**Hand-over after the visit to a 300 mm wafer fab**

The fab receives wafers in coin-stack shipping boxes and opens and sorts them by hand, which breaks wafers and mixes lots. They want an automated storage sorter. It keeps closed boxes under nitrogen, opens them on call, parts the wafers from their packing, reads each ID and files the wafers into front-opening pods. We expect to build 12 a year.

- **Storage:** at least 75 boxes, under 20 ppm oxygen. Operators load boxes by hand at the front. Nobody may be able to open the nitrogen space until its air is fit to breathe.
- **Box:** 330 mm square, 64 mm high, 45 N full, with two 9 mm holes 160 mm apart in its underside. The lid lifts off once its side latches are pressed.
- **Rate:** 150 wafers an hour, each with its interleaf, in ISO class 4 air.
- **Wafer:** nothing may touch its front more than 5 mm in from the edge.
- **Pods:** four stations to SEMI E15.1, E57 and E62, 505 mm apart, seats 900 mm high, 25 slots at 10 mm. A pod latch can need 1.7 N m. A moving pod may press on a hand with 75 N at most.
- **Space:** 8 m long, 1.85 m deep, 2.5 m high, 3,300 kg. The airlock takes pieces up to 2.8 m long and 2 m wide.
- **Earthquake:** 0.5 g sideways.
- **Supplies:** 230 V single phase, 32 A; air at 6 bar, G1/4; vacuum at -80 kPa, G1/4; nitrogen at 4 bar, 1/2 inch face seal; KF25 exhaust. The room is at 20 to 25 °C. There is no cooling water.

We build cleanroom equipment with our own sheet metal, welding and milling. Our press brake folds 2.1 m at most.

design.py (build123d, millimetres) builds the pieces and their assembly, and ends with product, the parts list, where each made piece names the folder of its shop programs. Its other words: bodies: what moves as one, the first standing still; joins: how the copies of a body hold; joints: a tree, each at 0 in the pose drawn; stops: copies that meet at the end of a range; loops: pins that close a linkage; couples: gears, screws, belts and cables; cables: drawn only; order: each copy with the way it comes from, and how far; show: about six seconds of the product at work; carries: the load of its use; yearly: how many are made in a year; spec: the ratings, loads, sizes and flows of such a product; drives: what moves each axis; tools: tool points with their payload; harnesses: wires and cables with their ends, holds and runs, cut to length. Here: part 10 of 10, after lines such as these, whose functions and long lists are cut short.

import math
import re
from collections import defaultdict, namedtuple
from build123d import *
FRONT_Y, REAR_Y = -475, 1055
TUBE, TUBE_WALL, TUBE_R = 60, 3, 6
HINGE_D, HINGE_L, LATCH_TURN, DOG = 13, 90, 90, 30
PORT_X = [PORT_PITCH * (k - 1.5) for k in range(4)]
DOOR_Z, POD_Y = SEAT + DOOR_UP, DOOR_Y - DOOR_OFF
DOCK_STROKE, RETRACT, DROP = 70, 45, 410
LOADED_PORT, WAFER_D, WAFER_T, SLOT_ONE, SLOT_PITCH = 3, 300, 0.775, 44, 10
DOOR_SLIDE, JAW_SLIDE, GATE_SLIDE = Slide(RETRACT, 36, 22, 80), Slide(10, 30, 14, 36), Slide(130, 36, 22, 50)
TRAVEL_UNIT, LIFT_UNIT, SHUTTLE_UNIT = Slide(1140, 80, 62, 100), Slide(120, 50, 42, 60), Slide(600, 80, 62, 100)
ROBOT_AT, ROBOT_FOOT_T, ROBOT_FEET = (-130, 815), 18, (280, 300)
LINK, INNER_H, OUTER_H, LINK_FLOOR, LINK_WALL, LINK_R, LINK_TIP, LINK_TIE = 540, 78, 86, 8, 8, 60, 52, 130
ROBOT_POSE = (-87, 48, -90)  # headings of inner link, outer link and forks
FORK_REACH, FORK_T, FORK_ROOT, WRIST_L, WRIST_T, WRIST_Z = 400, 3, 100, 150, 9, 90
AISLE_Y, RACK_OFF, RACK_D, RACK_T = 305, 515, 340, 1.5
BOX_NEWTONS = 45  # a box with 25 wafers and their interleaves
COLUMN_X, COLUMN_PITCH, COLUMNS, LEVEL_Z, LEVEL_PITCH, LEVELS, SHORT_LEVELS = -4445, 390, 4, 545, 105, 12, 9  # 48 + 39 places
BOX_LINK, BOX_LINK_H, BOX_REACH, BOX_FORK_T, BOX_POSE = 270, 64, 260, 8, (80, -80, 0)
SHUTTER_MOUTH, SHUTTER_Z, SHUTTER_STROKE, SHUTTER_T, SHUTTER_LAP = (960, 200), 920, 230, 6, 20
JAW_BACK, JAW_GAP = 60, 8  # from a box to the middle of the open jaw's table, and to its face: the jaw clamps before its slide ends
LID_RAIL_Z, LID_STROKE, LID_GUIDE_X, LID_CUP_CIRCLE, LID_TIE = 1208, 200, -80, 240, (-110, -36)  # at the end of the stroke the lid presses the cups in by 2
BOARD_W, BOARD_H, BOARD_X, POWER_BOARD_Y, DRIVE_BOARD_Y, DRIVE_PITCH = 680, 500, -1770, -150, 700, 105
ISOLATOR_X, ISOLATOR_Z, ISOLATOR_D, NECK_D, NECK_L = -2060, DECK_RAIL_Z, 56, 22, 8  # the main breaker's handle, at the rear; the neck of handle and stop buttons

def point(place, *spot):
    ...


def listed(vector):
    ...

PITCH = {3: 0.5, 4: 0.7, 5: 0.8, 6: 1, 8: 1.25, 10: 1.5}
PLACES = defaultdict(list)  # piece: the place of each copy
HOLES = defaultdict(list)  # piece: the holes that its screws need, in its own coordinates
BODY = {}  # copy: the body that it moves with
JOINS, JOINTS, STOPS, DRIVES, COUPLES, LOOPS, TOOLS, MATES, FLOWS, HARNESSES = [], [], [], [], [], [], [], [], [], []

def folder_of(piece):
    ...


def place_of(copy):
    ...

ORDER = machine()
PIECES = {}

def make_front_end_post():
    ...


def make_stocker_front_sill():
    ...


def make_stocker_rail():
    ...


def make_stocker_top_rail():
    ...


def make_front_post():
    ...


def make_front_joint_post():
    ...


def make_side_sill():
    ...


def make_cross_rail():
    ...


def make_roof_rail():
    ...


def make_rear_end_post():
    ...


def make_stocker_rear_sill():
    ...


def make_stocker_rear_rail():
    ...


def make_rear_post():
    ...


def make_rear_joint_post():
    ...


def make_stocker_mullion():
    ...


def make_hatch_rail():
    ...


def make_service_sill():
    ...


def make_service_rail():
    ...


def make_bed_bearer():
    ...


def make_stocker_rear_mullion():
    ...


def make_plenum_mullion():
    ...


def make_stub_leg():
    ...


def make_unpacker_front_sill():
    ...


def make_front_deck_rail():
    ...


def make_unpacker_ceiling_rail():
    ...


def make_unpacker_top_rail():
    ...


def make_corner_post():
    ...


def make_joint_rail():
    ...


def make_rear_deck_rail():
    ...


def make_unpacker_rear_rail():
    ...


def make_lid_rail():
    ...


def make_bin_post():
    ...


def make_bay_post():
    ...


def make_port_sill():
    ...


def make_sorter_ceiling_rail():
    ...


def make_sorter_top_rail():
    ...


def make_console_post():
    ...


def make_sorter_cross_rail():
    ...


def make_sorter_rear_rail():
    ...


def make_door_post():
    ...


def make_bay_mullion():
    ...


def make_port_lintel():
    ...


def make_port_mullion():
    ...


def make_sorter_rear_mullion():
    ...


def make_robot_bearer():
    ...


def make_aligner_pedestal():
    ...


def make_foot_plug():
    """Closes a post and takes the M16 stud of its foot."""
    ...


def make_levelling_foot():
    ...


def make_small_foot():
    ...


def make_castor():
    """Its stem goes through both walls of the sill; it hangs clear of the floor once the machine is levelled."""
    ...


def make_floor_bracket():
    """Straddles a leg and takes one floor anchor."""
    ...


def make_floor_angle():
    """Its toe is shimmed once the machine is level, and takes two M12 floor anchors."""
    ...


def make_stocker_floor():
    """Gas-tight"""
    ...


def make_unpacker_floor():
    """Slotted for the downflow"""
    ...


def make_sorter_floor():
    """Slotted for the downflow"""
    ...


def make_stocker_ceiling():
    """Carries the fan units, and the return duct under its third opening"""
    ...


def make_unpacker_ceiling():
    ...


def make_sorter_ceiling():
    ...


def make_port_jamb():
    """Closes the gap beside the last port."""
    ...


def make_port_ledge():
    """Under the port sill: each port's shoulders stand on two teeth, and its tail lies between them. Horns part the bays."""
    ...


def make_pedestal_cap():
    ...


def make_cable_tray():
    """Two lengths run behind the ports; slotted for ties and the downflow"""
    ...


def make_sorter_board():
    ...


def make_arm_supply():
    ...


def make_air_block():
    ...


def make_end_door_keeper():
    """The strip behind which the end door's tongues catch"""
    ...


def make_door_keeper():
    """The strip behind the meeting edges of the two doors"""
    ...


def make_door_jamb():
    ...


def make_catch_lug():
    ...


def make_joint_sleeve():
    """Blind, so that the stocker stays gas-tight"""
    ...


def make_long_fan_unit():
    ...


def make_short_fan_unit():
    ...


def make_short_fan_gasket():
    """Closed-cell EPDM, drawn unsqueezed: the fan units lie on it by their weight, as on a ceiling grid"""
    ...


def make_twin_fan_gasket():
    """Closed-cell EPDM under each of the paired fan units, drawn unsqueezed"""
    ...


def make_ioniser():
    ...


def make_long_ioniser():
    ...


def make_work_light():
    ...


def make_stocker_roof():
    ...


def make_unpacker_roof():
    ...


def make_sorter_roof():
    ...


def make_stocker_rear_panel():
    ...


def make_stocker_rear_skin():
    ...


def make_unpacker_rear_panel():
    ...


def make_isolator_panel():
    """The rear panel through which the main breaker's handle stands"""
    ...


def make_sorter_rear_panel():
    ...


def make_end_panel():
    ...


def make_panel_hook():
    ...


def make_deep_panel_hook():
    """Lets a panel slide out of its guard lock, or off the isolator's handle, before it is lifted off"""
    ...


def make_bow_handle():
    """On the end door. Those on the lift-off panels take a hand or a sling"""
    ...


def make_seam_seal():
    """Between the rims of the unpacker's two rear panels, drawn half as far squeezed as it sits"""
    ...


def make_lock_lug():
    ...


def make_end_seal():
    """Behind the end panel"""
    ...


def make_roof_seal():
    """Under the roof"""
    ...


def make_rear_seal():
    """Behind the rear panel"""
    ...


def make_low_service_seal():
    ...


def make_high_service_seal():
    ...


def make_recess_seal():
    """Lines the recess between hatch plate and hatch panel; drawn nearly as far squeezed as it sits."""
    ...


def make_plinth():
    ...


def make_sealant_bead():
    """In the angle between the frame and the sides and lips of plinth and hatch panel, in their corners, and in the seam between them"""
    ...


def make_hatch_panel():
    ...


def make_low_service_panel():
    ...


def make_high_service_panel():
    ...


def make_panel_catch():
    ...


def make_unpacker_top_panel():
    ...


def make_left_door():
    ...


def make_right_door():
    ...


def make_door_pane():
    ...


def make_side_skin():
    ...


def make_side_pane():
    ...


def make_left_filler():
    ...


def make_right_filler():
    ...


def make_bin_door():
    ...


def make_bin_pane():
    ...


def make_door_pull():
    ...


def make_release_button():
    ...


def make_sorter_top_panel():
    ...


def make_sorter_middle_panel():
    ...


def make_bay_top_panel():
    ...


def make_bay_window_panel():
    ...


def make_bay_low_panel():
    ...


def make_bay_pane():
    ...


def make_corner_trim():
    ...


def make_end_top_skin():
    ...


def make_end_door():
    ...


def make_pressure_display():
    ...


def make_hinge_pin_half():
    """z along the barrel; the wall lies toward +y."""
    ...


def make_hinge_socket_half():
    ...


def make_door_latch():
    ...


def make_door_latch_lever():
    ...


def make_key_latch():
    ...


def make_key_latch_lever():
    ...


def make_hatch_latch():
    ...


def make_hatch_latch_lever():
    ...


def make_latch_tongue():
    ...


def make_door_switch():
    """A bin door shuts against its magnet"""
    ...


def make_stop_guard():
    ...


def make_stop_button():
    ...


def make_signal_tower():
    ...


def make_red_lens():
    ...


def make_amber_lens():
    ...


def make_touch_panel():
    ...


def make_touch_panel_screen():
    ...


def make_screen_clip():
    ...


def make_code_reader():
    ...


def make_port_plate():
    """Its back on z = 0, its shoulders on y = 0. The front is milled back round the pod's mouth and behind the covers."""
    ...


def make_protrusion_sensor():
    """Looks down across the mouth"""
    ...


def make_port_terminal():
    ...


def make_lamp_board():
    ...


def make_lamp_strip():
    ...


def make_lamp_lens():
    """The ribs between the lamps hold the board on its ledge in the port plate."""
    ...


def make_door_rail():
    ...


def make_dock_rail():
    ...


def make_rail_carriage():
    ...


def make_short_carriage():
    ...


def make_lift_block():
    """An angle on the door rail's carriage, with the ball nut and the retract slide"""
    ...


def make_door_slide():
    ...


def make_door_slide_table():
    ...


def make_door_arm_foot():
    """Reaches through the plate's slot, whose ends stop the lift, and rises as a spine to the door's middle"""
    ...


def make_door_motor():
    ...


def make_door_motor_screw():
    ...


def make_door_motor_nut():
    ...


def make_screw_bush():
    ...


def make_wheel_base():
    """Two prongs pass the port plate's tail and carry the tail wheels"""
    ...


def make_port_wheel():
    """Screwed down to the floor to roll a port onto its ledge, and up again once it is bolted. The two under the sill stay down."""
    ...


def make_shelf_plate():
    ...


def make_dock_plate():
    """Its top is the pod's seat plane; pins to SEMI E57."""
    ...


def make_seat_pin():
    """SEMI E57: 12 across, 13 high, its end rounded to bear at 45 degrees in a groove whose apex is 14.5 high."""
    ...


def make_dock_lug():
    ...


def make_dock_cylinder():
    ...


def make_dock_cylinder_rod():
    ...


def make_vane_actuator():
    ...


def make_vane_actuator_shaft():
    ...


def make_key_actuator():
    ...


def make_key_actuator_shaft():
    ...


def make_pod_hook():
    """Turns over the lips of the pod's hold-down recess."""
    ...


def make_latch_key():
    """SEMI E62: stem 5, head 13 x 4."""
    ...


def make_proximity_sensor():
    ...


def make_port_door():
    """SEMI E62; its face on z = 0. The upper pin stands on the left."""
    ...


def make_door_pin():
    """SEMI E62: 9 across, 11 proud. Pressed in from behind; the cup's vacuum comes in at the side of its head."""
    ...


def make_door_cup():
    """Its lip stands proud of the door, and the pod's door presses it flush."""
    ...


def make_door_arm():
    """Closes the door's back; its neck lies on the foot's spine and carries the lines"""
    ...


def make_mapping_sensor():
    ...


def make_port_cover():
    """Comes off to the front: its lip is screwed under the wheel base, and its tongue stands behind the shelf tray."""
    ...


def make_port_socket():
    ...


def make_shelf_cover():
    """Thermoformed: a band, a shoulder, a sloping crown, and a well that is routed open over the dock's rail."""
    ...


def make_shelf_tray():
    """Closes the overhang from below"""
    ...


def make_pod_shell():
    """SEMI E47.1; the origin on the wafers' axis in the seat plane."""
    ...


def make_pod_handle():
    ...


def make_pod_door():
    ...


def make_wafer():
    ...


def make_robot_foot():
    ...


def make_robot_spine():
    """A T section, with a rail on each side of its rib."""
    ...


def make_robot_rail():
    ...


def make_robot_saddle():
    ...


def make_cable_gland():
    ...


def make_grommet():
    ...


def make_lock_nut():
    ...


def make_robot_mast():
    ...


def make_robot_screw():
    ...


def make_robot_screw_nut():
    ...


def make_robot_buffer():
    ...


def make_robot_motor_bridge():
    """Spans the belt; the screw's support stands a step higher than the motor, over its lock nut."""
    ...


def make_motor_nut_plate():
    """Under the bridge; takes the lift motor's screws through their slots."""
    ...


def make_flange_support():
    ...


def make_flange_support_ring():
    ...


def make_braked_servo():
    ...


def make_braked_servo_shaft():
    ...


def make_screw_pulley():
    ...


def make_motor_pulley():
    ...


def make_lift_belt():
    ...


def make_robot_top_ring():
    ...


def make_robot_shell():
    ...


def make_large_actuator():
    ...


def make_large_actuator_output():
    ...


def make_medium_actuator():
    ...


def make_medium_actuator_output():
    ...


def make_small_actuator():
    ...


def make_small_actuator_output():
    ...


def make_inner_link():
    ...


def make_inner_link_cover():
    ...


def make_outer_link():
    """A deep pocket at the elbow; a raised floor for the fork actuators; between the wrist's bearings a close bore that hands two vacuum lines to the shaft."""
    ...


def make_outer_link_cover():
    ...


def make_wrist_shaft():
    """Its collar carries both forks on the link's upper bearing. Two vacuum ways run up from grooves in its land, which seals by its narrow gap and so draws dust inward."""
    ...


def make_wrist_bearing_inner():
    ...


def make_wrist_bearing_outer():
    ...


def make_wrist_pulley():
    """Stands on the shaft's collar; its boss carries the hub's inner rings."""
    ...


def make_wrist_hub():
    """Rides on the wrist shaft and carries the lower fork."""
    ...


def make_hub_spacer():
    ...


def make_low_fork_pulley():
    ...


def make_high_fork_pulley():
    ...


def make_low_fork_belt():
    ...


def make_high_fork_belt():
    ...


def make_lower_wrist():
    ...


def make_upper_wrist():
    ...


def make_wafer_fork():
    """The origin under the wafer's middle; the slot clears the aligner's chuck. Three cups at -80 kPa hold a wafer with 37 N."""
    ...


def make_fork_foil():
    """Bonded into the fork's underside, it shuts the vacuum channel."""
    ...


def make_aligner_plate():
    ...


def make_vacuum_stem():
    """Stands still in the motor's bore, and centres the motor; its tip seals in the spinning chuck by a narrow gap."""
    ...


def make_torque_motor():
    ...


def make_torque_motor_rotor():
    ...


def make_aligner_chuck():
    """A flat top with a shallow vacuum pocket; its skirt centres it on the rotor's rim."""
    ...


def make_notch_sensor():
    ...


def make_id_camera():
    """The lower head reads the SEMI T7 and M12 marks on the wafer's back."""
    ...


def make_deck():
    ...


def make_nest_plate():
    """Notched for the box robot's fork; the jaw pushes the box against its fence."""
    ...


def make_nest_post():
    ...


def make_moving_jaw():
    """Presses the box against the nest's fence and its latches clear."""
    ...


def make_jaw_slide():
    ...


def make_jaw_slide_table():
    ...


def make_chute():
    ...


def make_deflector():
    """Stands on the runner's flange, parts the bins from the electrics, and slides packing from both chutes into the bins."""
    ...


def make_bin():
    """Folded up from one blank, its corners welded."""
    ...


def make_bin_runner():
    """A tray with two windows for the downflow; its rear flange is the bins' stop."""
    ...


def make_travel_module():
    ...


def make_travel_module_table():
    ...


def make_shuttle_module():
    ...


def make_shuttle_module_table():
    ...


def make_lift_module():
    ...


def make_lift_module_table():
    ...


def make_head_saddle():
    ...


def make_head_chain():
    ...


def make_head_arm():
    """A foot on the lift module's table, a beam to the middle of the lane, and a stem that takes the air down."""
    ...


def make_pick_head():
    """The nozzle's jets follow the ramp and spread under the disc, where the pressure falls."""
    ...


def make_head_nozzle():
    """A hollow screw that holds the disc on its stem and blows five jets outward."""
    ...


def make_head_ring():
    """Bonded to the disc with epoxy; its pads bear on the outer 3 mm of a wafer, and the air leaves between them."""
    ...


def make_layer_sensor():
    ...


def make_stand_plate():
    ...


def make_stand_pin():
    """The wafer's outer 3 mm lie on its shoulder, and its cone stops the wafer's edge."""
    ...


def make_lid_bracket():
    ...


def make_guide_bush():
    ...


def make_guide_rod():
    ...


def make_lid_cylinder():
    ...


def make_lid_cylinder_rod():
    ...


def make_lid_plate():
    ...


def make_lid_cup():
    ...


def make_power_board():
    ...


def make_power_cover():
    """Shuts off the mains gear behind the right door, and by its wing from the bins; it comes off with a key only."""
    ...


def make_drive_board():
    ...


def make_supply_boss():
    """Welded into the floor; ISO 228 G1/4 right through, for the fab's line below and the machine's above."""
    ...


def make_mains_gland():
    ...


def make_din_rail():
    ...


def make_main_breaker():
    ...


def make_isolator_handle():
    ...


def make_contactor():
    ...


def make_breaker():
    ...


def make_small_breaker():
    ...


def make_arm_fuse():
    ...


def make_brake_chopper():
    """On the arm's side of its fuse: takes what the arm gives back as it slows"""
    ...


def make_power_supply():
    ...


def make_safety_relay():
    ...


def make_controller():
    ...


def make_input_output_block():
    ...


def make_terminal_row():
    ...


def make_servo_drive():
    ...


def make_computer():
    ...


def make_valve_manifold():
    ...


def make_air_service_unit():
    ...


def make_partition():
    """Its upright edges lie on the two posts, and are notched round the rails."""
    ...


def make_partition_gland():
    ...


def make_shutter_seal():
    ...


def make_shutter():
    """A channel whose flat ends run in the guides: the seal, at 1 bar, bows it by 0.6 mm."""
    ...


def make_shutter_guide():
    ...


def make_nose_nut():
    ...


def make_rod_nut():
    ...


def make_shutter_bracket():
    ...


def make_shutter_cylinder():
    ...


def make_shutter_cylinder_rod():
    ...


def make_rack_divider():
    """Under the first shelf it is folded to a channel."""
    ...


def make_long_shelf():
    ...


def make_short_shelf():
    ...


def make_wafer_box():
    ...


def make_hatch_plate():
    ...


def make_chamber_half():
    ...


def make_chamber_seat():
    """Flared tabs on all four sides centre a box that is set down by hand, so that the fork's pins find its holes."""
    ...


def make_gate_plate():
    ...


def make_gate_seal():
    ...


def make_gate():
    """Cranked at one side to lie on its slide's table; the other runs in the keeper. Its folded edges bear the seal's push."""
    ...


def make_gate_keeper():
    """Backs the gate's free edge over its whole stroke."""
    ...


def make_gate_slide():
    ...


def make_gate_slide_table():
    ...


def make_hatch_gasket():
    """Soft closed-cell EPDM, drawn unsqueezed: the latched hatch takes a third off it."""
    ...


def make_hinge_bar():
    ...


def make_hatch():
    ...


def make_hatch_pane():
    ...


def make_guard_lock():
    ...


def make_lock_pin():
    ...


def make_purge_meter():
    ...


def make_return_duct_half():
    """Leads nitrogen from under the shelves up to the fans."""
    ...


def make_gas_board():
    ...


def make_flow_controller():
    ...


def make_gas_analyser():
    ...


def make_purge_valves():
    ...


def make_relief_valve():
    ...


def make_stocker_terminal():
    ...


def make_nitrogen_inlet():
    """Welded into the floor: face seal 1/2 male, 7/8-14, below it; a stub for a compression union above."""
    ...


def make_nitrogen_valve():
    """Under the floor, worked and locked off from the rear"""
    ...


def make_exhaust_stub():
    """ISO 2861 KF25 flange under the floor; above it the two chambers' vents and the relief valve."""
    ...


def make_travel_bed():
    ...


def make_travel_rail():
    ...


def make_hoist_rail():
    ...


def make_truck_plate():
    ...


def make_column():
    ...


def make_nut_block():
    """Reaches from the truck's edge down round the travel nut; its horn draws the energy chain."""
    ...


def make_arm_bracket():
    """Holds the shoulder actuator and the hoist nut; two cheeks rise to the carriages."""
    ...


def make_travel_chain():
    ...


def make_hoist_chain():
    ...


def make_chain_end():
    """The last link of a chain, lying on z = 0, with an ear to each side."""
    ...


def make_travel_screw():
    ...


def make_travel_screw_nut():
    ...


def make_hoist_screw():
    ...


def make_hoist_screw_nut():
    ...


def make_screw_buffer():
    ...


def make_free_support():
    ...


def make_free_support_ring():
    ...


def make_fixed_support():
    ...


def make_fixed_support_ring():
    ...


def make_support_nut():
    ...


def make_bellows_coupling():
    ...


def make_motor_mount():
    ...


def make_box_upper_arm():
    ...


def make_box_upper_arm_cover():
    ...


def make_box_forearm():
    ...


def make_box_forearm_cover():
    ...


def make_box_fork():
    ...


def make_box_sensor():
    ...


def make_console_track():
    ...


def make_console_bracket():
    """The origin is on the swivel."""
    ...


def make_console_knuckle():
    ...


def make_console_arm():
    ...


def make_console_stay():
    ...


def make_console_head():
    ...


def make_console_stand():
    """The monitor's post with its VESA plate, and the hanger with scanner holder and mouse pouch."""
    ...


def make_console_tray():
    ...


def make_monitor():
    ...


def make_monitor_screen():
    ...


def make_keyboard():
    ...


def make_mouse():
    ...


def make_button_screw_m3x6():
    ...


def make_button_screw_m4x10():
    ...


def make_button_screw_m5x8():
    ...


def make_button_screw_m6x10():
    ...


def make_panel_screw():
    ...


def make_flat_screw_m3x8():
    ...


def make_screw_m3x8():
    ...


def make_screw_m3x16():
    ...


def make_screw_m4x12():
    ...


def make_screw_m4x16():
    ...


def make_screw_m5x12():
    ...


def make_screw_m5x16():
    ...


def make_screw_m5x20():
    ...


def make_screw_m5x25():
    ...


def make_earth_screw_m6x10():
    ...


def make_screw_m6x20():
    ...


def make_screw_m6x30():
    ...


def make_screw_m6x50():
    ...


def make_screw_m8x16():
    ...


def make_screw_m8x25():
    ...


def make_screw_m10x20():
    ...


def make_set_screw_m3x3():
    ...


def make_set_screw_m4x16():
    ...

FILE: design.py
# ---------------------------------------------------------------- the product
def piece_entry(piece):
    """A made piece gets its folder; a bought one lists the threads that screws go into."""
    folder = folder_of(piece)
    words = dict(PIECES["make_" + folder])
    if "bought" not in words:
        return {"folder": folder, **words}
    tapped = [{"male": False, "d": h.d, "pitch": PITCH[h.d], "from": list(h.at), "to": listed(Vector(h.at) - Vector(h.way) * (h.depth + PITCH[h.d]))} for h in HOLES[piece] if h.kind == "tap"]
    return {**words, "threads": words.get("threads", []) + tapped} if tapped else words


def copies(piece, shape):
    return [place * shape for place in PLACES[piece]]


def elbow_turns(x, y, link, pose, hand, side):
    """Shoulder, elbow and wrist, from the pose as drawn, that put a wrist at x, y from its shoulder with the hand at that heading."""
    toward, spread = math.degrees(math.atan2(y, x)), side * math.degrees(math.acos(math.hypot(x, y) / (2 * link)))
    first, second = toward + spread - pose[0], toward - spread - pose[1]
    return [round(turn, 2) for turn in (first, second - first, hand - pose[2] - second)]


def forks_at(y):
    shoulder, elbow, wrist = elbow_turns(PORT_X[LOADED_PORT - 1] - ROBOT_AT[0], y + FORK_REACH - ROBOT_AT[1], LINK, ROBOT_POSE, -90, -1)
    return {"robot shoulder": shoulder, "robot elbow": elbow, "lower fork": wrist, "upper fork": wrist}


def box_at(x):
    return dict(zip(("box shoulder", "box elbow", "box wrist"), elbow_turns(x, 0, BOX_LINK, BOX_POSE, 0, 1)))


OPEN_PORT = f"port {LOADED_PORT} "
SHOW = [
    {"move": {OPEN_PORT + "hook": 90, OPEN_PORT + "left key": 90, OPEN_PORT + "right key": 90, "left latch": LATCH_TURN, "right latch": LATCH_TURN, "hatch 2 latch": LATCH_TURN, "lane 2 jaw": JAW_GAP}, "seconds": 0.5},
    {"move": {OPEN_PORT + "retract": RETRACT, "left door": 95, "right door": 95, "hatch 2": 90, "gate 1": GATE_SLIDE.stroke, "port 4 dock": DOCK_STROKE, "box lift": -785}, "seconds": 1},
    {"move": {OPEN_PORT + "lift": -DROP, "lane 1 lift": -95, "lane 2 lid": LID_STROKE, "box travel": 720, "shutter": -SHUTTER_STROKE}, "seconds": 1.2},
    {"move": {**forks_at(130), "lane 1 lift": 0, "robot lift": 130}, "seconds": 0.4},
    {"move": {**forks_at(0), "lane 2 lid": 0}, "seconds": 0.4},
    {"move": {**forks_at(POD_Y), **box_at(300)}, "seconds": 0.5},
    {"move": {"robot lift": 136, "shuttle": SHUTTLE_UNIT.stroke, "lane 1 travel": -TRAVEL_UNIT.stroke, "lane 2 travel": -TRAVEL_UNIT.stroke, "aligner": 360}, "seconds": 1.2},
    {"move": forks_at(60), "seconds": 0.4},
    {"move": {**forks_at(280), "console pan": -25}, "seconds": 0.5},
]

if __name__ == "__main__":
    assembly = Compound(children=[
        *copies("Front end post", make_front_end_post()),  # Front end post
        *copies("Stocker front sill", make_stocker_front_sill()),  # Stocker front sill
        *copies("Stocker rail", make_stocker_rail()),  # Stocker rail
        *copies("Stocker top rail", make_stocker_top_rail()),  # Stocker top rail
        *copies("Front joint post", make_front_joint_post()),  # Front joint post
        *copies("Side sill", make_side_sill()),  # Side sill
        *copies("Cross rail", make_cross_rail()),  # Cross rail
        *copies("Roof rail", make_roof_rail()),  # Roof rail
        *copies("Partition", make_partition()),  # Partition
        *copies("Rear end post", make_rear_end_post()),  # Rear end post
        *copies("Stocker rear sill", make_stocker_rear_sill()),  # Stocker rear sill
        *copies("Stocker rear rail", make_stocker_rear_rail()),  # Stocker rear rail
        *copies("Rear joint post", make_rear_joint_post()),  # Rear joint post
        *copies("Stocker floor", make_stocker_floor()),  # Stocker floor
        *copies("Foot plug", make_foot_plug()),  # Foot plug
        *copies("Joint sleeve", make_joint_sleeve()),  # Joint sleeve
        *copies("Stocker mullion", make_stocker_mullion()),  # Stocker mullion
        *copies("Hatch rail", make_hatch_rail()),  # Hatch rail
        *copies("Service sill", make_service_sill()),  # Service sill
        *copies("Service rail", make_service_rail()),  # Service rail
        *copies("Catch lug", make_catch_lug()),  # Catch lug
        *copies("Lock lug", make_lock_lug()),  # Lock lug
        *copies("Bed bearer", make_bed_bearer()),  # Bed bearer
        *copies("Shutter bracket", make_shutter_bracket()),  # Shutter bracket
        *copies("Shutter seal", make_shutter_seal()),  # Shutter seal
        *copies("Shutter cylinder", make_shutter_cylinder()),  # Shutter cylinder
        *copies("Shutter cylinder rod", make_shutter_cylinder_rod()),  # Shutter cylinder rod
        *copies("Nose nut", make_nose_nut()),  # Nose nut
        *copies("Rod nut", make_rod_nut()),  # Rod nut
        *copies("Shutter", make_shutter()),  # Shutter
        *copies("Shutter guide", make_shutter_guide()),  # Shutter guide
        *copies("Screw M5x25", make_screw_m5x25()),  # Screw M5x25
        *copies("Hatch plate", make_hatch_plate()),  # Hatch plate
        *copies("Rack divider", make_rack_divider()),  # Rack divider
        *copies("Short shelf", make_short_shelf()),  # Short shelf
        *copies("Long shelf", make_long_shelf()),  # Long shelf
        *copies("Chamber half", make_chamber_half()),  # Chamber half
        *copies("Chamber seat", make_chamber_seat()),  # Chamber seat
        *copies("Gate plate", make_gate_plate()),  # Gate plate
        *copies("Gate keeper", make_gate_keeper()),  # Gate keeper
        *copies("Hinge bar", make_hinge_bar()),  # Hinge bar
        *copies("Hatch", make_hatch()),  # Hatch
        *copies("Hinge pin half", make_hinge_pin_half()),  # Hinge pin half
        *copies("Hinge socket half", make_hinge_socket_half()),  # Hinge socket half
        *copies("Lock pin", make_lock_pin()),  # Lock pin
        *copies("Stocker rear mullion", make_stocker_rear_mullion()),  # Stocker rear mullion
        *copies("Plenum mullion", make_plenum_mullion()),  # Plenum mullion
        *copies("Stocker ceiling", make_stocker_ceiling()),  # Stocker ceiling
        *copies("Return duct half", make_return_duct_half()),  # Return duct half
        *copies("Gas board", make_gas_board()),  # Gas board
        *copies("Nitrogen inlet", make_nitrogen_inlet()),  # Nitrogen inlet
        *copies("Exhaust stub", make_exhaust_stub()),  # Exhaust stub
        *copies("Levelling foot", make_levelling_foot()),  # Levelling foot
        *copies("Castor", make_castor()),  # Castor
        *copies("Stub leg", make_stub_leg()),  # Stub leg
        *copies("Floor angle", make_floor_angle()),  # Floor angle
        *copies("Screw M10x20", make_screw_m10x20()),  # Screw M10x20
        *copies("Hatch gasket", make_hatch_gasket()),  # Hatch gasket
        *copies("Guard lock", make_guard_lock()),  # Guard lock
        *copies("Hatch pane", make_hatch_pane()),  # Hatch pane
        *copies("Hatch latch", make_hatch_latch()),  # Hatch latch
        *copies("Hatch latch lever", make_hatch_latch_lever()),  # Hatch latch lever
        *copies("Latch tongue", make_latch_tongue()),  # Latch tongue
        *copies("Button screw M6x10", make_button_screw_m6x10()),  # Button screw M6x10
        *copies("Gate seal", make_gate_seal()),  # Gate seal
        *copies("Gate slide", make_gate_slide()),  # Gate slide
        *copies("Gate slide table", make_gate_slide_table()),  # Gate slide table
        *copies("Screw M4x12", make_screw_m4x12()),  # Screw M4x12
        *copies("Gate", make_gate()),  # Gate
        *copies("Screw M5x12", make_screw_m5x12()),  # Screw M5x12
        *copies("Purge meter", make_purge_meter()),  # Purge meter
        *copies("Grommet", make_grommet()),  # Grommet
        *copies("Partition gland", make_partition_gland()),  # Partition gland
        *copies("Mains gland", make_mains_gland()),  # Mains gland
        *copies("Work light", make_work_light()),  # Work light
        *copies("Relief valve", make_relief_valve()),  # Relief valve
        *copies("Nitrogen valve", make_nitrogen_valve()),  # Nitrogen valve
        *copies("Travel bed", make_travel_bed()),  # Travel bed
        *copies("Travel rail", make_travel_rail()),  # Travel rail
        *copies("Screw M5x16", make_screw_m5x16()),  # Screw M5x16
        *copies("Short carriage", make_short_carriage()),  # Short carriage
        *copies("Column", make_column()),  # Column
        *copies("Hoist rail", make_hoist_rail()),  # Hoist rail
        *copies("Rail carriage", make_rail_carriage()),  # Rail carriage
        *copies("Arm bracket", make_arm_bracket()),  # Arm bracket
        *copies("Hoist screw", make_hoist_screw()),  # Hoist screw
        *copies("Hoist screw nut", make_hoist_screw_nut()),  # Hoist screw nut
        *copies("Screw M5x20", make_screw_m5x20()),  # Screw M5x20
        *copies("Screw buffer", make_screw_buffer()),  # Screw buffer
        *copies("Free support", make_free_support()),  # Free support
        *copies("Free support ring", make_free_support_ring()),  # Free support ring
        *copies("Screw M6x50", make_screw_m6x50()),  # Screw M6x50
        *copies("Fixed support", make_fixed_support()),  # Fixed support
        *copies("Fixed support ring", make_fixed_support_ring()),  # Fixed support ring
        *copies("Support nut", make_support_nut()),  # Support nut
        *copies("Bellows coupling", make_bellows_coupling()),  # Bellows coupling
        *copies("Motor mount", make_motor_mount()),  # Motor mount
        *copies("Braked servo", make_braked_servo()),  # Braked servo
        *copies("Braked servo shaft", make_braked_servo_shaft()),  # Braked servo shaft
        *copies("Truck plate", make_truck_plate()),  # Truck plate
        *copies("Screw M6x20", make_screw_m6x20()),  # Screw M6x20
        *copies("Nut block", make_nut_block()),  # Nut block
        *copies("Screw M6x30", make_screw_m6x30()),  # Screw M6x30
        *copies("Hoist chain", make_hoist_chain()),  # Hoist chain
        *copies("Flat screw M3x8", make_flat_screw_m3x8()),  # Flat screw M3x8
        *copies("Chain end", make_chain_end()),  # Chain end
        *copies("Button screw M4x10", make_button_screw_m4x10()),  # Button screw M4x10
        *copies("Large actuator", make_large_actuator()),  # Large actuator
        *copies("Large actuator output", make_large_actuator_output()),  # Large actuator output
        *copies("Box upper arm", make_box_upper_arm()),  # Box upper arm
        *copies("Medium actuator", make_medium_actuator()),  # Medium actuator
        *copies("Medium actuator output", make_medium_actuator_output()),  # Medium actuator output
        *copies("Screw M4x16", make_screw_m4x16()),  # Screw M4x16
        *copies("Box forearm", make_box_forearm()),  # Box forearm
        *copies("Box fork", make_box_fork()),  # Box fork
        *copies("Box sensor", make_box_sensor()),  # Box sensor
        *copies("Box upper arm cover", make_box_upper_arm_cover()),  # Box upper arm cover
        *copies("Box forearm cover", make_box_forearm_cover()),  # Box forearm cover
        *copies("Wafer box", make_wafer_box()),  # Wafer box
        *copies("Travel screw", make_travel_screw()),  # Travel screw
        *copies("Travel screw nut", make_travel_screw_nut()),  # Travel screw nut
        *copies("Flow controller", make_flow_controller()),  # Flow controller
        *copies("Button screw M5x8", make_button_screw_m5x8()),  # Button screw M5x8
        *copies("Purge valves", make_purge_valves()),  # Purge valves
        *copies("Stocker terminal", make_stocker_terminal()),  # Stocker terminal
        *copies("Gas analyser", make_gas_analyser()),  # Gas analyser
        *copies("Earth screw M6x10", make_earth_screw_m6x10()),  # Earth screw M6x10
        *copies("Recess seal", make_recess_seal()),  # Recess seal
        *copies("Plinth", make_plinth()),  # Plinth
        *copies("Hatch panel", make_hatch_panel()),  # Hatch panel
        *copies("Sealant bead", make_sealant_bead()),  # Sealant bead
        *copies("Low service panel", make_low_service_panel()),  # Low service panel
        *copies("Low service seal", make_low_service_seal()),  # Low service seal
        *copies("High service panel", make_high_service_panel()),  # High service panel
        *copies("Deep panel hook", make_deep_panel_hook()),  # Deep panel hook
        *copies("High service seal", make_high_service_seal()),  # High service seal
        *copies("Panel catch", make_panel_catch()),  # Panel catch
        *copies("Touch panel", make_touch_panel()),  # Touch panel
        *copies("Touch panel screen", make_touch_panel_screen()),  # Touch panel screen
        *copies("Screen clip", make_screen_clip()),  # Screen clip
        *copies("Code reader", make_code_reader()),  # Code reader
        *copies("Stop guard", make_stop_guard()),  # Stop guard
        *copies("Stop button", make_stop_button()),  # Stop button
        *copies("Signal tower", make_signal_tower()),  # Signal tower
        *copies("Red lens", make_red_lens()),  # Red lens
        *copies("Amber lens", make_amber_lens()),  # Amber lens
        *copies("Travel chain", make_travel_chain()),  # Travel chain
        *copies("Twin fan gasket", make_twin_fan_gasket()),  # Twin fan gasket
        *copies("Long fan unit", make_long_fan_unit()),  # Long fan unit
        *copies("Front post", make_front_post()),  # Front post
        *copies("Unpacker front sill", make_unpacker_front_sill()),  # Unpacker front sill
        *copies("Front deck rail", make_front_deck_rail()),  # Front deck rail
        *copies("Unpacker ceiling rail", make_unpacker_ceiling_rail()),  # Unpacker ceiling rail
        *copies("Unpacker top rail", make_unpacker_top_rail()),  # Unpacker top rail
        *copies("Corner post", make_corner_post()),  # Corner post
        *copies("Joint rail", make_joint_rail()),  # Joint rail
        *copies("Rear post", make_rear_post()),  # Rear post
        *copies("Unpacker rear rail", make_unpacker_rear_rail()),  # Unpacker rear rail
        *copies("Rear deck rail", make_rear_deck_rail()),  # Rear deck rail
        *copies("Unpacker floor", make_unpacker_floor()),  # Unpacker floor
        *copies("Lid rail", make_lid_rail()),  # Lid rail
        *copies("Bin post", make_bin_post()),  # Bin post
        *copies("Door keeper", make_door_keeper()),  # Door keeper
        *copies("Door jamb", make_door_jamb()),  # Door jamb
        *copies("Side skin", make_side_skin()),  # Side skin
        *copies("Left filler", make_left_filler()),  # Left filler
        *copies("Right filler", make_right_filler()),  # Right filler
        *copies("Bin runner", make_bin_runner()),  # Bin runner
        *copies("Deflector", make_deflector()),  # Deflector
        *copies("Power board", make_power_board()),  # Power board
        *copies("Drive board", make_drive_board()),  # Drive board
        *copies("Supply boss", make_supply_boss()),  # Supply boss
        *copies("Unpacker ceiling", make_unpacker_ceiling()),  # Unpacker ceiling
        *copies("Left door", make_left_door()),  # Left door
        *copies("Bin door", make_bin_door()),  # Bin door
        *copies("Right door", make_right_door()),  # Right door
        *copies("Small foot", make_small_foot()),  # Small foot
        *copies("Side pane", make_side_pane()),  # Side pane
        *copies("Door pane", make_door_pane()),  # Door pane
        *copies("Door latch", make_door_latch()),  # Door latch
        *copies("Door latch lever", make_door_latch_lever()),  # Door latch lever
        *copies("Bin pane", make_bin_pane()),  # Bin pane
        *copies("Door pull", make_door_pull()),  # Door pull
        *copies("Main breaker", make_main_breaker()),  # Main breaker
        *copies("DIN rail", make_din_rail()),  # DIN rail
        *copies("Contactor", make_contactor()),  # Contactor
        *copies("Breaker", make_breaker()),  # Breaker
        *copies("Small breaker", make_small_breaker()),  # Small breaker
        *copies("Brake chopper", make_brake_chopper()),  # Brake chopper
        *copies("Arm supply", make_arm_supply()),  # Arm supply
        *copies("Arm fuse", make_arm_fuse()),  # Arm fuse
        *copies("Power supply", make_power_supply()),  # Power supply
        *copies("Safety relay", make_safety_relay()),  # Safety relay
        *copies("Controller", make_controller()),  # Controller
        *copies("Input output block", make_input_output_block()),  # Input output block
        *copies("Terminal row", make_terminal_row()),  # Terminal row
        *copies("Servo drive", make_servo_drive()),  # Servo drive
        *copies("Computer", make_computer()),  # Computer
        *copies("Valve manifold", make_valve_manifold()),  # Valve manifold
        *copies("Air service unit", make_air_service_unit()),  # Air service unit
        *copies("Deck", make_deck()),  # Deck
        *copies("Nest plate", make_nest_plate()),  # Nest plate
        *copies("Nest post", make_nest_post()),  # Nest post
        *copies("Proximity sensor", make_proximity_sensor()),  # Proximity sensor
        *copies("Jaw slide", make_jaw_slide()),  # Jaw slide
        *copies("Jaw slide table", make_jaw_slide_table()),  # Jaw slide table
        *copies("Moving jaw", make_moving_jaw()),  # Moving jaw
        *copies("Chute", make_chute()),  # Chute
        *copies("Travel module", make_travel_module()),  # Travel module
        *copies("Travel module table", make_travel_module_table()),  # Travel module table
        *copies("Head saddle", make_head_saddle()),  # Head saddle
        *copies("Lift module", make_lift_module()),  # Lift module
        *copies("Lift module table", make_lift_module_table()),  # Lift module table
        *copies("Head arm", make_head_arm()),  # Head arm
        *copies("Pick head", make_pick_head()),  # Pick head
        *copies("Head nozzle", make_head_nozzle()),  # Head nozzle
        *copies("Layer sensor", make_layer_sensor()),  # Layer sensor
        *copies("Head chain", make_head_chain()),  # Head chain
        *copies("Shuttle module", make_shuttle_module()),  # Shuttle module
        *copies("Shuttle module table", make_shuttle_module_table()),  # Shuttle module table
        *copies("Stand plate", make_stand_plate()),  # Stand plate
        *copies("Stand pin", make_stand_pin()),  # Stand pin
        *copies("Head ring", make_head_ring()),  # Head ring
        *copies("Lid bracket", make_lid_bracket()),  # Lid bracket
        *copies("Guide bush", make_guide_bush()),  # Guide bush
        *copies("Lid cylinder", make_lid_cylinder()),  # Lid cylinder
        *copies("Lid cylinder rod", make_lid_cylinder_rod()),  # Lid cylinder rod
        *copies("Lid plate", make_lid_plate()),  # Lid plate
        *copies("Guide rod", make_guide_rod()),  # Guide rod
        *copies("Lid cup", make_lid_cup()),  # Lid cup
        *copies("Wafer", make_wafer()),  # Wafer
        *copies("Ioniser", make_ioniser()),  # Ioniser
        *copies("Unpacker top panel", make_unpacker_top_panel()),  # Unpacker top panel
        *copies("Bin", make_bin()),  # Bin
        *copies("Door switch", make_door_switch()),  # Door switch
        *copies("Isolator handle", make_isolator_handle()),  # Isolator handle
        *copies("Release button", make_release_button()),  # Release button
        *copies("Bay post", make_bay_post()),  # Bay post
        *copies("Port sill", make_port_sill()),  # Port sill
        *copies("Sorter ceiling rail", make_sorter_ceiling_rail()),  # Sorter ceiling rail
        *copies("Sorter top rail", make_sorter_top_rail()),  # Sorter top rail
        *copies("Console post", make_console_post()),  # Console post
        *copies("Sorter cross rail", make_sorter_cross_rail()),  # Sorter cross rail
        *copies("Sorter rear rail", make_sorter_rear_rail()),  # Sorter rear rail
        *copies("Door post", make_door_post()),  # Door post
        *copies("Sorter floor", make_sorter_floor()),  # Sorter floor
        *copies("Bay mullion", make_bay_mullion()),  # Bay mullion
        *copies("Port lintel", make_port_lintel()),  # Port lintel
        *copies("Port mullion", make_port_mullion()),  # Port mullion
        *copies("Port jamb", make_port_jamb()),  # Port jamb
        *copies("Sorter rear mullion", make_sorter_rear_mullion()),  # Sorter rear mullion
        *copies("Robot bearer", make_robot_bearer()),  # Robot bearer
        *copies("Aligner pedestal", make_aligner_pedestal()),  # Aligner pedestal
        *copies("Pedestal cap", make_pedestal_cap()),  # Pedestal cap
        *copies("Sorter ceiling", make_sorter_ceiling()),  # Sorter ceiling
        *copies("Cable tray", make_cable_tray()),  # Cable tray
        *copies("Sorter board", make_sorter_board()),  # Sorter board
        *copies("Port ledge", make_port_ledge()),  # Port ledge
        *copies("Bay window panel", make_bay_window_panel()),  # Bay window panel
        *copies("Bay top panel", make_bay_top_panel()),  # Bay top panel
        *copies("End top skin", make_end_top_skin()),  # End top skin
        *copies("End door keeper", make_end_door_keeper()),  # End door keeper
        *copies("End door", make_end_door()),  # End door
        *copies("Bow handle", make_bow_handle()),  # Bow handle
        *copies("Floor bracket", make_floor_bracket()),  # Floor bracket
        *copies("Bay pane", make_bay_pane()),  # Bay pane
        *copies("Pressure display", make_pressure_display()),  # Pressure display
        *copies("Key latch", make_key_latch()),  # Key latch
        *copies("Key latch lever", make_key_latch_lever()),  # Key latch lever
        *copies("Air block", make_air_block()),  # Air block
        *copies("Robot spine", make_robot_spine()),  # Robot spine
        *copies("Robot rail", make_robot_rail()),  # Robot rail
        *copies("Robot saddle", make_robot_saddle()),  # Robot saddle
        *copies("Cable gland", make_cable_gland()),  # Cable gland
        *copies("Robot mast", make_robot_mast()),  # Robot mast
        *copies("Robot screw", make_robot_screw()),  # Robot screw
        *copies("Robot screw nut", make_robot_screw_nut()),  # Robot screw nut
        *copies("Robot buffer", make_robot_buffer()),  # Robot buffer
        *copies("Robot motor bridge", make_robot_motor_bridge()),  # Robot motor bridge
        *copies("Flange support", make_flange_support()),  # Flange support
        *copies("Flange support ring", make_flange_support_ring()),  # Flange support ring
        *copies("Motor nut plate", make_motor_nut_plate()),  # Motor nut plate
        *copies("Lock nut", make_lock_nut()),  # Lock nut
        *copies("Screw pulley", make_screw_pulley()),  # Screw pulley
        *copies("Motor pulley", make_motor_pulley()),  # Motor pulley
        *copies("Lift belt", make_lift_belt()),  # Lift belt
        *copies("Robot foot", make_robot_foot()),  # Robot foot
        *copies("Screw M8x25", make_screw_m8x25()),  # Screw M8x25
        *copies("Robot top ring", make_robot_top_ring()),  # Robot top ring
        *copies("Screw bush", make_screw_bush()),  # Screw bush
        *copies("Robot shell", make_robot_shell()),  # Robot shell
        *copies("Inner link", make_inner_link()),  # Inner link
        *copies("Outer link", make_outer_link()),  # Outer link
        *copies("Set screw M3x3", make_set_screw_m3x3()),  # Set screw M3x3
        *copies("Wrist shaft", make_wrist_shaft()),  # Wrist shaft
        *copies("Wrist bearing inner", make_wrist_bearing_inner()),  # Wrist bearing inner
        *copies("Wrist bearing outer", make_wrist_bearing_outer()),  # Wrist bearing outer
        *copies("Wrist pulley", make_wrist_pulley()),  # Wrist pulley
        *copies("Wrist hub", make_wrist_hub()),  # Wrist hub
        *copies("Hub spacer", make_hub_spacer()),  # Hub spacer
        *copies("Small actuator", make_small_actuator()),  # Small actuator
        *copies("Small actuator output", make_small_actuator_output()),  # Small actuator output
        *copies("Screw M3x16", make_screw_m3x16()),  # Screw M3x16
        *copies("Low fork pulley", make_low_fork_pulley()),  # Low fork pulley
        *copies("Low fork belt", make_low_fork_belt()),  # Low fork belt
        *copies("High fork pulley", make_high_fork_pulley()),  # High fork pulley
        *copies("High fork belt", make_high_fork_belt()),  # High fork belt
        *copies("Inner link cover", make_inner_link_cover()),  # Inner link cover
        *copies("Outer link cover", make_outer_link_cover()),  # Outer link cover
        *copies("Wafer fork", make_wafer_fork()),  # Wafer fork
        *copies("Fork foil", make_fork_foil()),  # Fork foil
        *copies("Lower wrist", make_lower_wrist()),  # Lower wrist
        *copies("Button screw M3x6", make_button_screw_m3x6()),  # Button screw M3x6
        *copies("Screw M3x8", make_screw_m3x8()),  # Screw M3x8
        *copies("Upper wrist", make_upper_wrist()),  # Upper wrist
        *copies("Set screw M4x16", make_set_screw_m4x16()),  # Set screw M4x16
        *copies("Aligner plate", make_aligner_plate()),  # Aligner plate
        *copies("Vacuum stem", make_vacuum_stem()),  # Vacuum stem
        *copies("Torque motor", make_torque_motor()),  # Torque motor
        *copies("Torque motor rotor", make_torque_motor_rotor()),  # Torque motor rotor
        *copies("Aligner chuck", make_aligner_chuck()),  # Aligner chuck
        *copies("Notch sensor", make_notch_sensor()),  # Notch sensor
        *copies("ID camera", make_id_camera()),  # ID camera
        *copies("Long ioniser", make_long_ioniser()),  # Long ioniser
        *copies("Port plate", make_port_plate()),  # Port plate
        *copies("Lamp board", make_lamp_board()),  # Lamp board
        *copies("Lamp strip", make_lamp_strip()),  # Lamp strip
        *copies("Lamp lens", make_lamp_lens()),  # Lamp lens
        *copies("Protrusion sensor", make_protrusion_sensor()),  # Protrusion sensor
        *copies("Port terminal", make_port_terminal()),  # Port terminal
        *copies("Door rail", make_door_rail()),  # Door rail
        *copies("Lift block", make_lift_block()),  # Lift block
        *copies("Door slide", make_door_slide()),  # Door slide
        *copies("Door slide table", make_door_slide_table()),  # Door slide table
        *copies("Door arm foot", make_door_arm_foot()),  # Door arm foot
        *copies("Door motor", make_door_motor()),  # Door motor
        *copies("Door motor screw", make_door_motor_screw()),  # Door motor screw
        *copies("Door motor nut", make_door_motor_nut()),  # Door motor nut
        *copies("Wheel base", make_wheel_base()),  # Wheel base
        *copies("Port wheel", make_port_wheel()),  # Port wheel
        *copies("Shelf plate", make_shelf_plate()),  # Shelf plate
        *copies("Dock rail", make_dock_rail()),  # Dock rail
        *copies("Dock plate", make_dock_plate()),  # Dock plate
        *copies("Seat pin", make_seat_pin()),  # Seat pin
        *copies("Dock lug", make_dock_lug()),  # Dock lug
        *copies("Vane actuator", make_vane_actuator()),  # Vane actuator
        *copies("Vane actuator shaft", make_vane_actuator_shaft()),  # Vane actuator shaft
        *copies("Pod hook", make_pod_hook()),  # Pod hook
        *copies("Dock cylinder", make_dock_cylinder()),  # Dock cylinder
        *copies("Dock cylinder rod", make_dock_cylinder_rod()),  # Dock cylinder rod

        *copies("Port door", make_port_door()),  # Port door
        *copies("Door pin", make_door_pin()),  # Door pin
        *copies("Door cup", make_door_cup()),  # Door cup
        *copies("Key actuator", make_key_actuator()),  # Key actuator
        *copies("Key actuator shaft", make_key_actuator_shaft()),  # Key actuator shaft
        *copies("Latch key", make_latch_key()),  # Latch key
        *copies("Door arm", make_door_arm()),  # Door arm
        *copies("Mapping sensor", make_mapping_sensor()),  # Mapping sensor
        *copies("Port cover", make_port_cover()),  # Port cover
        *copies("Port socket", make_port_socket()),  # Port socket
        *copies("Shelf cover", make_shelf_cover()),  # Shelf cover
        *copies("Shelf tray", make_shelf_tray()),  # Shelf tray
        *copies("Screw M8x16", make_screw_m8x16()),  # Screw M8x16
        *copies("Sorter middle panel", make_sorter_middle_panel()),  # Sorter middle panel
        *copies("Sorter top panel", make_sorter_top_panel()),  # Sorter top panel
        *copies("Bay low panel", make_bay_low_panel()),  # Bay low panel
        *copies("Corner trim", make_corner_trim()),  # Corner trim
        *copies("Console track", make_console_track()),  # Console track
        *copies("Console bracket", make_console_bracket()),  # Console bracket
        *copies("Console knuckle", make_console_knuckle()),  # Console knuckle
        *copies("Console arm", make_console_arm()),  # Console arm
        *copies("Console stay", make_console_stay()),  # Console stay
        *copies("Console head", make_console_head()),  # Console head
        *copies("Console stand", make_console_stand()),  # Console stand
        *copies("Console tray", make_console_tray()),  # Console tray
        *copies("Monitor", make_monitor()),  # Monitor
        *copies("Monitor screen", make_monitor_screen()),  # Monitor screen
        *copies("Keyboard", make_keyboard()),  # Keyboard
        *copies("Mouse", make_mouse()),  # Mouse
        *copies("Roof seal", make_roof_seal()),  # Roof seal
        *copies("Stocker roof", make_stocker_roof()),  # Stocker roof
        *copies("Panel screw", make_panel_screw()),  # Panel screw
        *copies("Rear seal", make_rear_seal()),  # Rear seal
        *copies("Stocker rear panel", make_stocker_rear_panel()),  # Stocker rear panel
        *copies("Stocker rear skin", make_stocker_rear_skin()),  # Stocker rear skin
        *copies("End seal", make_end_seal()),  # End seal
        *copies("End panel", make_end_panel()),  # End panel
        *copies("Power cover", make_power_cover()),  # Power cover
        *copies("Unpacker roof", make_unpacker_roof()),  # Unpacker roof
        *copies("Unpacker rear panel", make_unpacker_rear_panel()),  # Unpacker rear panel
        *copies("Panel hook", make_panel_hook()),  # Panel hook
        *copies("Seam seal", make_seam_seal()),  # Seam seal
        *copies("Isolator panel", make_isolator_panel()),  # Isolator panel
        *copies("Short fan gasket", make_short_fan_gasket()),  # Short fan gasket
        *copies("Short fan unit", make_short_fan_unit()),  # Short fan unit
        *copies("Sorter roof", make_sorter_roof()),  # Sorter roof
        *copies("Sorter rear panel", make_sorter_rear_panel()),  # Sorter rear panel
        *copies("Pod door", make_pod_door()),  # Pod door
        *copies("Pod shell", make_pod_shell()),  # Pod shell
        *copies("Pod handle", make_pod_handle()),  # Pod handle
    ])

# Supplies and what they feed; the harnesses follow this list.
#   230 V 32 A from the fab: Mains gland -> Main breaker (behind the Power cover; worked and locked off by the Isolator handle at the rear) ->
#     Breaker, 16 A: two Contactors in series, dropped by the Safety relay ->
#        three Servo drives, a motor and an encoder cable to each axis: heads 4; shuttle, box travel and hoist; wafer robot's lift and aligner
#        two Arm supplies, 48 V 10 A -> Arm fuses, 8 A -> Brake choppers: the actuators of each arm, which have their drives and brakes inside and share a CAN bus
#     Small breaker 1, 10 A: seven fan units, 4 A
#     Small breaker 2, 10 A: Power supply, 24 V 20 A -> the fused ways of the Terminal rows: Controller, Input output blocks, Computer, Monitor, Touch panel, Code reader, towers,
#        ionisers, Pressure displays, Work light, Valve manifold, Air block, Stocker terminal (Purge valves, Flow controller, Gas analyser, Guard locks), sensors, both end switches of each air axis;
#        four Port terminals in a row on one CAN bus, each with its Door motor, Lamp board, sensors and five valves
#   Earth: Earth screw on the power board -> Terminal rows -> sorter board, and the Earth screw on the stocker's gas board
#   Safety, 24 V, two channels: three Stop buttons, four Door switches, the end door's Guard lock and, through the Stocker terminal, eight more -> Safety relay ->
#     both Contactors; +24V_SAFE, which alone feeds the ports' motors and valves and enables the wafer arm's drives; the dump valve of the Air service unit. Shutter, gates and lid lifters lock their rods without air.
#     The Stocker terminal frees a hatch only while its gate is shut, and the roof or a front, end or rear panel only with the drives off, the nitrogen shut off and the store flushed to 19.5 % oxygen.
#     The Safety relay frees the end door 2 s after it has dropped the drives.
#   Air 6 bar: Supply boss -> Air service unit -> Valve manifold -> jaws, lids, gates, shutter; -> Air block -> Port terminals -> hook, keys, retract, and through a regulator plate, 2 bar, the dock;
#     ahead of the dump valve: inflatable seals through regulator plates, 1 bar, Pick heads, and the flush valve of the Purge valves
#   Vacuum -80 kPa: Supply boss -> Valve manifold -> Lid cups; -> Air block -> Door cups, Wafer forks, Aligner chuck
#   Nitrogen 4 bar: Nitrogen valve (by hand, lockable) -> Nitrogen inlet -> Flow controller (shut without power) -> Purge valves -> return duct -> stocker -> Relief valve -> Exhaust stub; -> Purge meters -> pass chambers -> Exhaust stub
product = {
    "name": "Wafer box stocker, unpacker and four-port sorter",
    "yearly": 12,
    "pieces": {piece: piece_entry(piece) for piece in PLACES},
    "bodies": {body: [copy for copy in BODY if BODY[copy] == body] for body in ["frame", *(joint["moves"] for joint in JOINTS)]},
    "joins": JOINS,
    "joints": JOINTS,
    "stops": STOPS,
    "loops": LOOPS,
    "couples": COUPLES,
    "drives": DRIVES,
    "tools": TOOLS,
    "carries": [{"on": ["Long shelf-1"], "newtons": COLUMNS * BOX_NEWTONS}, {"on": ["Short shelf-1"], "newtons": (COLUMNS - 1) * BOX_NEWTONS}, {"on": ["Nest plate-1"], "newtons": BOX_NEWTONS}],
    "cables": [{"d": 6, "finish": "black rubber", "through": [["frame", list(spot), way] for spot, way in (  # from the isolator's handle to the main breaker
        ((ISOLATOR_X, REAR_Y - TUBE - NECK_L, ISOLATOR_Z), [0, -1, 0]), ((ISOLATOR_X, AISLE_Y, ISOLATOR_Z - 25), [0, -1, 0]), ((ISOLATOR_X, POWER_BOARD_Y + 30, ISOLATOR_Z), [0, -1, 0]),
        (listed(point(place_of("Main breaker-1"), 0, 30, 85)), [0, 0, -1]))]}],
    "harnesses": HARNESSES,
    "order": ORDER,
    "show": SHOW,
    "spec": {"size": [7050, 1630, 2230], "grams": 2850000, "volts": 230, "watts": 5000, "wafer": WAFER_D, "bar": 6, "range_c": [20, 25], "mates": MATES, "flows": FLOWS,
             "loads": [{"in": "Supply boss-1", "bar": 6}, {"on": "Box fork-1", "newtons": BOX_NEWTONS, "way": [0, 0, -1], "at": listed(place_of("Wafer box-1").position)}]},
}
